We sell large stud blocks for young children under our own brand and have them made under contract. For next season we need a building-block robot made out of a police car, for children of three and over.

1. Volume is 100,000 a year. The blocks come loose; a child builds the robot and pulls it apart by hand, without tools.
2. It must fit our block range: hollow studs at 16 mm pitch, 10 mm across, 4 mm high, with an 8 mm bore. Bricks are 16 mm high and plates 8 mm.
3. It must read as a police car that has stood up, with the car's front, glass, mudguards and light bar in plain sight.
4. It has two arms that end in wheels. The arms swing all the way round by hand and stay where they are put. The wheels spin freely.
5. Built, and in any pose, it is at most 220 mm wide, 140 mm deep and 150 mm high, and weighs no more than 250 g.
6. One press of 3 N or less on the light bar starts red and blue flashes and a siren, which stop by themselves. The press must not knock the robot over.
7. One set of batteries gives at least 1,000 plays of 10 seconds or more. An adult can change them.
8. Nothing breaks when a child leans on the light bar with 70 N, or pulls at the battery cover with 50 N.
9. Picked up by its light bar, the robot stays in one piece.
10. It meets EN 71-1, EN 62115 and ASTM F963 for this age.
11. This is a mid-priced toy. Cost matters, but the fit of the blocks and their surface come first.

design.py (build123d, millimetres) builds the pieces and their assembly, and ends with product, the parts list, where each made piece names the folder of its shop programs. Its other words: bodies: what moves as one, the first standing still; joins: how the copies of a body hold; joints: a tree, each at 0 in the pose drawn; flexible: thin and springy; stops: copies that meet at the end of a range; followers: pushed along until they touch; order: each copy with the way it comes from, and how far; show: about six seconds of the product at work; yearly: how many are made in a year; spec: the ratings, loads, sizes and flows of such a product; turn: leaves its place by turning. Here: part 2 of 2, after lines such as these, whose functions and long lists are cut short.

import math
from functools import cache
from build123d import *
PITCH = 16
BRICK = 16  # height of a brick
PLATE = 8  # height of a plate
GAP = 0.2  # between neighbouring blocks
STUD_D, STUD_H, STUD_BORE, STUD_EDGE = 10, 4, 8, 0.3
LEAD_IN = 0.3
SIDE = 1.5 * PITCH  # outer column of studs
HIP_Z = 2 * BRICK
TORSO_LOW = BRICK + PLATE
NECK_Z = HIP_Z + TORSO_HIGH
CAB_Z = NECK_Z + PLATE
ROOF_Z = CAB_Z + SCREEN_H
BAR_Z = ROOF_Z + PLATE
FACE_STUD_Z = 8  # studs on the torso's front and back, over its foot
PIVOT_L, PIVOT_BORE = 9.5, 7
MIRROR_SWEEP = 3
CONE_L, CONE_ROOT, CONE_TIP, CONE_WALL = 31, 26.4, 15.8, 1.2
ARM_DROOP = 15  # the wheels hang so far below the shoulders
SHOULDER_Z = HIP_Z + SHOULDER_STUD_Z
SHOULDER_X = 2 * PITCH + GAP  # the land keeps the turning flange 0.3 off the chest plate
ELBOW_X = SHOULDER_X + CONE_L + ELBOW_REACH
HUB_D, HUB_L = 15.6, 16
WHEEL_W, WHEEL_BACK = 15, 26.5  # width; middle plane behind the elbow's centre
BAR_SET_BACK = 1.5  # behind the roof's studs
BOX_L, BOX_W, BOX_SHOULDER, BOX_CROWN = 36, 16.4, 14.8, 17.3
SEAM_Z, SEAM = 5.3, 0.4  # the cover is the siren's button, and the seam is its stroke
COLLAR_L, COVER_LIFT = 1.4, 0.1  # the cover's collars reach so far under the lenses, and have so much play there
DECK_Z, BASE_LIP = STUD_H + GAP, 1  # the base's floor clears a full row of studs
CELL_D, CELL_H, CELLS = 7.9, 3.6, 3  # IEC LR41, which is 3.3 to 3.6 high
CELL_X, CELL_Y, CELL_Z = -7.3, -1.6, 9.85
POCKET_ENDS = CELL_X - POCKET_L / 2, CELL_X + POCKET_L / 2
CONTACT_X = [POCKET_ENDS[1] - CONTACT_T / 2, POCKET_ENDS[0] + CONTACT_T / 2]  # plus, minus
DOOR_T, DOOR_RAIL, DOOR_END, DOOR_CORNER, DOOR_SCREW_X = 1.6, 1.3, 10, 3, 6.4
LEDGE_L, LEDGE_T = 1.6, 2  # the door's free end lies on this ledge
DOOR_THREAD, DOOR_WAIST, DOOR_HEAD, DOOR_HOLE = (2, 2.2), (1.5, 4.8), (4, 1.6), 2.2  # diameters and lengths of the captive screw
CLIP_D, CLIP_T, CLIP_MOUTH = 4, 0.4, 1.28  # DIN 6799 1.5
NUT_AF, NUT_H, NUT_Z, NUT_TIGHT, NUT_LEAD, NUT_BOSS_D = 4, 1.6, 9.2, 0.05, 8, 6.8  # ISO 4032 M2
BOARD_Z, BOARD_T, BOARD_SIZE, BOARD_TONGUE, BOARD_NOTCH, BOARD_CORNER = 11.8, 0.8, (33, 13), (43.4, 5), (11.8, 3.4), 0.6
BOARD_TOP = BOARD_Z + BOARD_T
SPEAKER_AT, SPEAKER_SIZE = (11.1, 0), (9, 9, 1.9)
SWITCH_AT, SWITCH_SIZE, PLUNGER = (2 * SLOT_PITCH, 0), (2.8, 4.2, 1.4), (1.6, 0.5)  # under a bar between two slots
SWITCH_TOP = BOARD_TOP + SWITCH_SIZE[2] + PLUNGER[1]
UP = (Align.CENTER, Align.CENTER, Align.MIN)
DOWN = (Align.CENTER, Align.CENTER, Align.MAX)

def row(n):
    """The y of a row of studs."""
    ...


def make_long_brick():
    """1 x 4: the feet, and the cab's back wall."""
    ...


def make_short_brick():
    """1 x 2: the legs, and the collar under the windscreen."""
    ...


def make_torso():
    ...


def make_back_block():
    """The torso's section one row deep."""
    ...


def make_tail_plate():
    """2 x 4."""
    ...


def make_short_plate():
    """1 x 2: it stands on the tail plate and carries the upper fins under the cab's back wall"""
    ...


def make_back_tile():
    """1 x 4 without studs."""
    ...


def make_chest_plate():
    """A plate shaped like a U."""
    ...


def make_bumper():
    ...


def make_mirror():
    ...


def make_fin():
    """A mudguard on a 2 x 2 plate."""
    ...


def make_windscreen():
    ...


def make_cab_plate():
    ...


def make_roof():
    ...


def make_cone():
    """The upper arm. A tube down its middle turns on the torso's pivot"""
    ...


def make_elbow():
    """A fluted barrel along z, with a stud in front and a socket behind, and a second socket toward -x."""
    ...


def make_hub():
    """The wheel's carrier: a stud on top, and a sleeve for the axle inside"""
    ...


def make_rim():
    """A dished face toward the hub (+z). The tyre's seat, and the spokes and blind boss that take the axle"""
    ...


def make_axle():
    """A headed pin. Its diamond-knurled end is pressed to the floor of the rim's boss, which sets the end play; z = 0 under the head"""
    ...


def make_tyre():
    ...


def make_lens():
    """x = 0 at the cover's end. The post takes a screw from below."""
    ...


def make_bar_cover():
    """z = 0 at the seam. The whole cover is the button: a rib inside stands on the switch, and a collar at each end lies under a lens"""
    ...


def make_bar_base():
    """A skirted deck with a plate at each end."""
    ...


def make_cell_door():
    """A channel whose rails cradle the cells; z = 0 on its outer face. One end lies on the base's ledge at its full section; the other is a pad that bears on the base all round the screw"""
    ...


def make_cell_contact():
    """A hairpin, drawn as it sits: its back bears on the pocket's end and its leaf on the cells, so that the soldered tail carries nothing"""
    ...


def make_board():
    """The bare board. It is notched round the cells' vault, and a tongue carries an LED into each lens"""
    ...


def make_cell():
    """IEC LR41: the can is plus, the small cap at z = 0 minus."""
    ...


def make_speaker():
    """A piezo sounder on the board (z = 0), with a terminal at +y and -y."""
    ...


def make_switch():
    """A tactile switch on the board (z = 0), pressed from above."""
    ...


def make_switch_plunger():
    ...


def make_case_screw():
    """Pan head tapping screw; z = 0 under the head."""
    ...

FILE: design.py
def make_door_screw():
    """Captive pan head screw; z = 0 under the head. Its waist lets the whole thread draw back out of the nut."""
    (head, high), (waist, free), (d, thread) = DOOR_HEAD, DOOR_WAIST, DOOR_THREAD
    with BuildPart() as screw:
        Cylinder(head / 2, high, align=UP)
        fillet(screw.edges().group_by(Axis.Z)[-1], high / 2)
        Cylinder(waist / 2, free, align=DOWN)
        with Locations((0, 0, -free)):
            Cylinder(d / 2, thread, align=DOWN)
        chamfer(screw.edges().group_by(Axis.Z)[0], GAP)
        with Locations((0, 0, high)):  # cross recess
            with PolarLocations(0, 2, angular_range=180):
                Box(2, 0.5, 1, align=DOWN, mode=Mode.SUBTRACT)
    return screw.part


def make_door_clip():
    with BuildPart() as clip:
        with BuildSketch():
            Circle(CLIP_D / 2)
            Circle(DOOR_WAIST[0] / 2, mode=Mode.SUBTRACT)
            Rectangle(CLIP_D, CLIP_MOUTH, align=(Align.MAX, Align.CENTER), mode=Mode.SUBTRACT)
        extrude(amount=CLIP_T)
    return clip.part


def make_door_nut():
    with BuildPart() as nut:
        with BuildSketch():
            RegularPolygon(NUT_AF / 2, 6, major_radius=False)
            Circle(DOOR_THREAD[0] / 2, mode=Mode.SUBTRACT)
        extrude(amount=NUT_H)
    return nut.part


# Where the arms and the light bar lie: 1 is the robot's left, -1 its right
SIDES = {1: "left", -1: "right"}
FORWARD = Vector(0, -math.cos(math.radians(ARM_DROOP)), math.sin(math.radians(ARM_DROOP)))
ARM = {s: Plane((s * ELBOW_X, 0, SHOULDER_Z), (s, 0, 0), FORWARD).location for s in SIDES}
BAR = Location((0, row(3) + BAR_SET_BACK, BAR_Z))


def in_arm(s, back):
    return ARM[s] * Location((0, 0, -back))


def in_bar(*place):
    return list((BAR * Location(place)).position)


if __name__ == "__main__":
    cell, screw = make_cell(), make_case_screw()
    assembly = Compound(children=[
        *[Location((s * SIDE, row(1.5), 0), (0, 0, 90)) * make_long_brick() for s in SIDES],  # Foot brick
        *[Location((s * SIDE, row(1.5), BRICK), (0, 0, 90)) * make_short_brick() for s in SIDES],  # Short brick
        Location((0, row(0), HIP_Z + TORSO_LOW)) * make_short_brick(),  # Short brick-3
        Location((0, 0, HIP_Z)) * make_torso(),  # Torso-1
        Location((0, row(2), HIP_Z), (0, 0, 180)) * make_back_block(),  # Back block-1
        Location((0, row(3.5), HIP_Z + TORSO_LOW)) * make_tail_plate(),  # Tail plate-1
        Location((0, row(3), NECK_Z)) * make_short_plate(),  # Short plate-1
        Location((0, row(2.5) - GAP / 2, HIP_Z + FACE_STUD_Z), (-90, 0, 0)) * make_back_tile(),  # Back tile-1
        Location((0, row(-0.5) + GAP / 2, HIP_Z + BRICK), (90, 0, 0)) * make_chest_plate(),  # Chest plate-1
        Location((0, row(-0.5) + GAP / 2 - PLATE, HIP_Z + BRICK), (90, 0, 0)) * make_bumper(),  # Bumper-1
        *[Location((s * SIDE, row(0), NECK_Z), (0, 0, 90 - s * (90 - MIRROR_SWEEP))) * make_mirror() for s in SIDES],  # Mirror
        *[Location((s * PITCH, row(1.5 + k), NECK_Z + k * PLATE), (0, 0, 90 - s * 90)) * make_fin() for k in (0, 1) for s in SIDES],  # Fin
        Location((0, 0, CAB_Z)) * make_windscreen(),  # Windscreen-1
        Location((0, row(3), CAB_Z + PLATE)) * make_long_brick(),  # Cab brick-1
        Location((0, row(3), ROOF_Z - PLATE)) * make_cab_plate(),  # Cab plate-1
        Location((0, row(2), ROOF_Z)) * make_roof(),  # Roof-1
        *[Location((s * SHOULDER_X, 0, SHOULDER_Z), (0, s * 90, 0)) * make_cone() for s in SIDES],  # Cone
        *[ARM[s] * make_elbow() for s in SIDES],  # Elbow
        *[in_arm(s, BRICK / 2 + HUB_L) * make_hub() for s in SIDES],  # Hub
        *[in_arm(s, BRICK / 2) * make_axle() for s in SIDES],  # Axle
        *[in_arm(s, WHEEL_BACK) * make_rim() for s in SIDES],  # Rim
        *[in_arm(s, WHEEL_BACK) * make_tyre() for s in SIDES],  # Tyre
        BAR * make_bar_base(),  # Bar base-1
        BAR * Location((0, 0, SEAM_Z)) * make_bar_cover(),  # Bar cover-1
        BAR * Location((BOX_L / 2, 0, SEAM_Z)) * make_lens(),  # Blue lens-1
        BAR * Location((-BOX_L / 2, 0, SEAM_Z), (0, 0, 180)) * make_lens(),  # Red lens-1
        BAR * Location((0, 0, BOARD_Z)) * make_board(),  # Board-1
        BAR * Location((*SWITCH_AT, BOARD_TOP)) * make_switch(),  # Switch-1
        BAR * Location((*SWITCH_AT, BOARD_TOP)) * make_switch_plunger(),  # Switch plunger-1
        BAR * Location((*SPEAKER_AT, BOARD_TOP)) * make_speaker(),  # Speaker-1
        *[BAR * Location((x, CELL_Y, 0), (0, 0, turn)) * make_cell_contact() for x, turn in zip(CONTACT_X, (0, 180))],  # Cell contact
        *[BAR * Location((CELL_X + (k - CELLS / 2) * CELL_H, CELL_Y, CELL_Z), (0, 90, 0)) * cell for k in range(CELLS)],  # Cell
        BAR * Location((0, 0, DECK_Z)) * make_cell_door(),  # Cell door-1
        BAR * Location((DOOR_SCREW_X, CELL_Y, DECK_Z), (180, 0, 0)) * make_door_screw(),  # Door screw-1
        BAR * Location((DOOR_SCREW_X, CELL_Y, DECK_Z + DOOR_T)) * make_door_clip(),  # Door clip-1
        BAR * Location((DOOR_SCREW_X, CELL_Y, NUT_Z)) * make_door_nut(),  # Door nut-1
        *[BAR * Location((s * SIDE, 0, DECK_Z), (180, 0, 0)) * screw for s in SIDES],  # Case screw
    ])

RED, WHITE, PALE = "#c4171c plastic", "#f4f4f4 plastic", "#cdced2 plastic"
ABOVE, BELOW, FRONT, BEHIND = [0, 0, 1], [0, 0, -1], [0, -1, 0], [0, 1, 0]
SWITCH = "tactile switch 4.2 x 2.8 x 1.9, surface mount, rubber plunger, 1.2 N"
BUTTON_AT = in_bar(*SWITCH_AT, SWITCH_TOP)
DOOR_PIVOT, DOOR_TILT = in_bar(POCKET_ENDS[0] + LEDGE_L, CELL_Y, DECK_Z), 10


def moulded(folder, finish, material="ABS"):
    return {"folder": folder, "material": material, "finish": finish}


def put(copies, way, travel):
    return {"put": copies.split(", "), "from": list(way), "travel": travel}


def arm_joints(s, n):
    side, across = SIDES[s], {"type": "hinge", "axis": [1, 0, 0]}
    along = {"type": "hinge", "axis": list(-FORWARD)}
    return [
        {"name": f"{side} shoulder", "on": "frame", "moves": f"{side} upper arm", "at": [s * (SHOULDER_X + PIVOT_L / 2), 0, SHOULDER_Z], "holds_by": [f"Cone-{n}", "Torso-1"], **across},
        {"name": f"{side} elbow", "on": f"{side} upper arm", "moves": f"{side} forearm", "at": [s * (SHOULDER_X + CONE_L + STUD_H / 2), 0, SHOULDER_Z], "holds_by": [f"Elbow-{n}", f"Cone-{n}"], **across},
        {"name": f"{side} wrist", "on": f"{side} forearm", "moves": f"{side} hub", "at": list(in_arm(s, (BRICK - STUD_H) / 2).position), "holds_by": [f"Hub-{n}", f"Elbow-{n}"], **along},
        {"name": f"{side} wheel", "on": f"{side} hub", "moves": f"{side} wheel", "at": list(in_arm(s, (BRICK + HUB_L) / 2).position), **along},
    ]


def wheel_steps(s, n):
    return {"group": f"{SIDES[s]} wheel", "steps": [{"put": [f"Hub-{n}"]}, put(f"Axle-{n}", FORWARD, 35), put(f"Rim-{n}", -FORWARD, 20), put(f"Tyre-{n}", -FORWARD, 20)]}


STUD_JOINTS = {
    "Short brick-1": ["Foot brick-1"], "Short brick-2": ["Foot brick-2"],
    "Torso-1": ["Short brick-1", "Short brick-2"], "Back block-1": ["Short brick-1", "Short brick-2"],
    "Short brick-3": ["Torso-1"], "Tail plate-1": ["Back block-1"], "Short plate-1": ["Tail plate-1"], "Back tile-1": ["Back block-1"],
    "Chest plate-1": ["Torso-1"], "Bumper-1": ["Chest plate-1"], "Mirror-1": ["Torso-1"], "Mirror-2": ["Torso-1"],
    "Fin-1": ["Torso-1", "Back block-1", "Tail plate-1"], "Fin-2": ["Torso-1", "Back block-1", "Tail plate-1"],
    "Fin-3": ["Fin-1", "Short plate-1"], "Fin-4": ["Fin-2", "Short plate-1"],
    "Windscreen-1": ["Mirror-1", "Mirror-2", "Short brick-3", "Fin-1", "Fin-2"],
    "Cab brick-1": ["Fin-3", "Fin-4"], "Cab plate-1": ["Cab brick-1"], "Roof-1": ["Cab plate-1", "Windscreen-1"], "Bar base-1": ["Roof-1"],
}
ARMS = [(1, 1), (-1, 2)]

product = {
    "name": "Building block police car robot",
    "yearly": 100000,
    "pieces": {
        "Foot brick": moulded("long_brick", RED),
        "Cab brick": moulded("long_brick", PALE),
        "Short brick": moulded("short_brick", RED),
        "Torso": moulded("torso", RED),
        "Back block": moulded("back_block", RED),
        "Tail plate": moulded("tail_plate", RED),
        "Short plate": moulded("short_plate", RED),
        "Back tile": moulded("back_tile", WHITE),
        "Chest plate": moulded("chest_plate", "#2c303c plastic"),
        "Bumper": moulded("bumper", WHITE),
        "Mirror": moulded("mirror", RED),
        "Fin": moulded("fin", RED),
        "Windscreen": moulded("windscreen", "#c8c8d0 clear", "PC"),
        "Cab plate": moulded("cab_plate", "#9a9aa0 plastic"),
        "Roof": moulded("roof", WHITE),
        "Cone": moulded("cone", WHITE),
        "Elbow": moulded("elbow", "#f5d216 translucent plastic", "PC"),  # the elbows and both lenses are clear and tinted
        "Hub": moulded("hub", PALE),
        "Axle": {"folder": "axle", "material": "cold-heading steel C10C", "finish": "nickel"},
        "Rim": moulded("rim", PALE),
        "Tyre": moulded("tyre", "black rubber", "TPE"),
        "Bar base": moulded("bar_base", WHITE),
        "Bar cover": moulded("bar_cover", WHITE),
        "Blue lens": moulded("lens", "#1f35c0 translucent plastic", "PC"),
        "Red lens": moulded("lens", "#d0121c translucent plastic", "PC"),
        "Cell door": moulded("cell_door", WHITE, "PC"),  # ABS would have no margin when a child pulls at it
        "Cell contact": {"folder": "cell_contact", "material": "stainless spring steel 301", "finish": "nickel", "flexible": True},
        "Board": {"folder": "board", "material": "FR4", "finish": "green"},
        "Switch": {"bought": SWITCH, "material": "PA6", "finish": "black plastic", "grams": 0.03},
        "Switch plunger": {"bought": SWITCH, "material": "PA6", "finish": "grey plastic", "grams": 0.005},
        "Speaker": {"bought": "piezo sounder 9 x 9 x 1.9, surface mount, 4 kHz, 65 dB", "material": "PA6", "finish": "black plastic", "grams": 0.16},
        "Cell": {"bought": "alkaline button cell LR41, 1.5 V, 0.03 Ah", "material": "steel", "finish": "nickel", "grams": 0.6},
        "Case screw": {"bought": "TAPPING 1.7x6"},
        "Door screw": {"bought": "captive pan head screw M2 x 7, waisted", "material": "steel", "finish": "nickel", "grams": 0.22,
                       "threads": [{"male": True, "d": DOOR_THREAD[0], "pitch": 0.4, "from": [0, 0, -DOOR_WAIST[1]], "to": [0, 0, -DOOR_WAIST[1] - DOOR_THREAD[1]]}]},
        "Door clip": {"bought": "DIN6799 1.5"},
        "Door nut": {"bought": "ISO4032 M2"},
    },
    "bodies": {
        "frame": ["Torso-1"],
        **{f"{SIDES[s]} {link}": [f"{piece}-{n}" for piece in pieces] for s, n in ARMS
           for link, pieces in (("upper arm", ["Cone"]), ("forearm", ["Elbow"]), ("hub", ["Hub"]), ("wheel", ["Rim", "Axle", "Tyre"]))},
        "button": ["Bar cover-1"],
        "plunger": ["Switch plunger-1"],
    },
    "joins": [
        # Stud joints are light press fits that a child pulls apart and builds again
        *[[upper, lower, "press"] for upper, lowers in STUD_JOINTS.items() for lower in lowers],
        *[[f"Rim-{n}", f"Axle-{n}", "press"] for _, n in ARMS],  # the tyre needs no join: it is stretched on between the rim's flanges
        ["Door nut-1", "Bar base-1", "press"],
        ["Door clip-1", "Door screw-1", "snap"],
        *[[copy, "Board-1", "solder"] for copy in ("Switch-1", "Speaker-1", "Cell contact-1", "Cell contact-2")],
    ],
    "joints": [
        # The shoulder is snapped on its pivot; elbow and wrist are single stud joints. All turn all round, hold by their grip, and can also be pulled off
        *[joint for s, n in ARMS for joint in arm_joints(s, n)],
        # The switch clicks after 0.2 mm; its rubber plunger takes the rest of the stroke, and the base's rim all further force
        {"name": "button", "type": "slide", "on": "frame", "moves": "button", "at": BUTTON_AT, "axis": BELOW, "range": [-COVER_LIFT, SEAM]},
        {"name": "plunger", "type": "slide", "on": "frame", "moves": "plunger", "at": BUTTON_AT, "axis": BELOW, "range": [0, SEAM]},
    ],
    "stops": [{"joint": "button", "at": SEAM, "between": ["Bar cover-1", "Bar base-1"]}],
    "followers": [{"joint": "plunger", "between": ["Switch plunger-1", "Bar cover-1"], "toward": -1}],
    # One rail: 4.5 V, 12 mA at most and about 4 mA on average, from three LR41 cells through the two contacts to the board (J1) and its guard diode.
    # A press on the cover closes the switch (SW1) and wakes the controller, which flashes the two LEDs in turn and drives the piezo sounder (BZ1).
    # All of these are on the board, so there are no cables. The cells give under 0.5 A into a short, and need no fuse.
    "order": [
        {"put": ["Foot brick-1", "Foot brick-2"]},
        put("Short brick-1, Short brick-2", ABOVE, 10),
        put("Torso-1", ABOVE, 10),
        put("Back block-1", ABOVE, 40),
        put("Chest plate-1", FRONT, 10),
        put("Bumper-1", FRONT, 10),
        put("Back tile-1", BEHIND, 20),
        put("Cone-1", [1, 0, 0], 10),
        put("Cone-2", [-1, 0, 0], 10),
        put("Short brick-3", ABOVE, 15),
        put("Tail plate-1", ABOVE, 15),
        put("Mirror-1, Mirror-2", ABOVE, 15),
        put("Fin-1", ABOVE, 25),
        put("Fin-2", ABOVE, 25),
        put("Short plate-1", ABOVE, 15),  # the lower fins now hold the tail plate's front end down
        put("Fin-3", ABOVE, 15),
        put("Fin-4", ABOVE, 15),
        put("Windscreen-1", ABOVE, 15),
        put("Cab brick-1", ABOVE, 30),
        put("Cab plate-1", ABOVE, 15),
        put("Roof-1", ABOVE, 10),
        {"group": "board", "steps": [
            {"put": ["Board-1"]}, put("Switch-1, Switch plunger-1", ABOVE, 5), put("Speaker-1", ABOVE, 5), put("Cell contact-1, Cell contact-2", BELOW, 5)]},
        {"group": "door", "steps": [
            {"put": ["Cell door-1"]}, put("Door screw-1", BELOW, 10),
            {"put": ["Door clip-1"], "path": [[0, 0, DOOR_RAIL + GAP], [8, 0, 0]]}]},  # the clip snaps on above the pad, and slides down the waist into its pocket
        {"group": "light bar", "steps": [
            {"put": ["Bar base-1"]},
            put("Door nut-1", ABOVE, 8),
            put("@board", ABOVE, 15),
            put("Bar cover-1", ABOVE, 15),
            put("Blue lens-1, Red lens-1", ABOVE, 15),
            put("Case screw-1, Case screw-2", BELOW, 12),
            *[put(f"Cell-{n}", BELOW, 16) for n in (1, 3, 2)],
            {"put": ["@door"], "turn": {"at": DOOR_PIVOT, "axis": BEHIND, "angle": DOOR_TILT}, "path": [[LEDGE_L, 0, -LEAD_IN], [0, 0, -12]]},
        ]},
        put("@light bar", ABOVE, 10),
        put("Elbow-1", [1, 0, 0], 10),
        put("Elbow-2", [-1, 0, 0], 10),
        *[step for s, n in ARMS for step in (wheel_steps(s, n), put(f"@{SIDES[s]} wheel", -FORWARD, 20))],
    ],
    "show": [
        {"move": {"button": SEAM}, "seconds": 0.3},
        {"move": {"button": 0}, "light": True, "seconds": 0.3},
        {"move": {"left shoulder": 105, "right shoulder": 105}, "seconds": 1.2},
        {"move": {"left elbow": 90, "right elbow": 90, "left wrist": 90, "right wrist": -90}, "seconds": 1.2},
        {"move": {"left wheel": 720, "right wheel": -720}, "seconds": 1.5, "steady": True},
        {"move": {f"{side} {joint}": 0 for side in SIDES.values() for joint in ("shoulder", "elbow", "wrist")}, "seconds": 1.5},
    ],
    "spec": {
        "grams": 190,
        "volts": 4.5,
        "loads": [{"on": "Bar cover-1", "newtons": 70, "way": BELOW}, {"on": "Cell door-1", "newtons": 50, "way": BELOW}],  # a child's abuse
    },
}
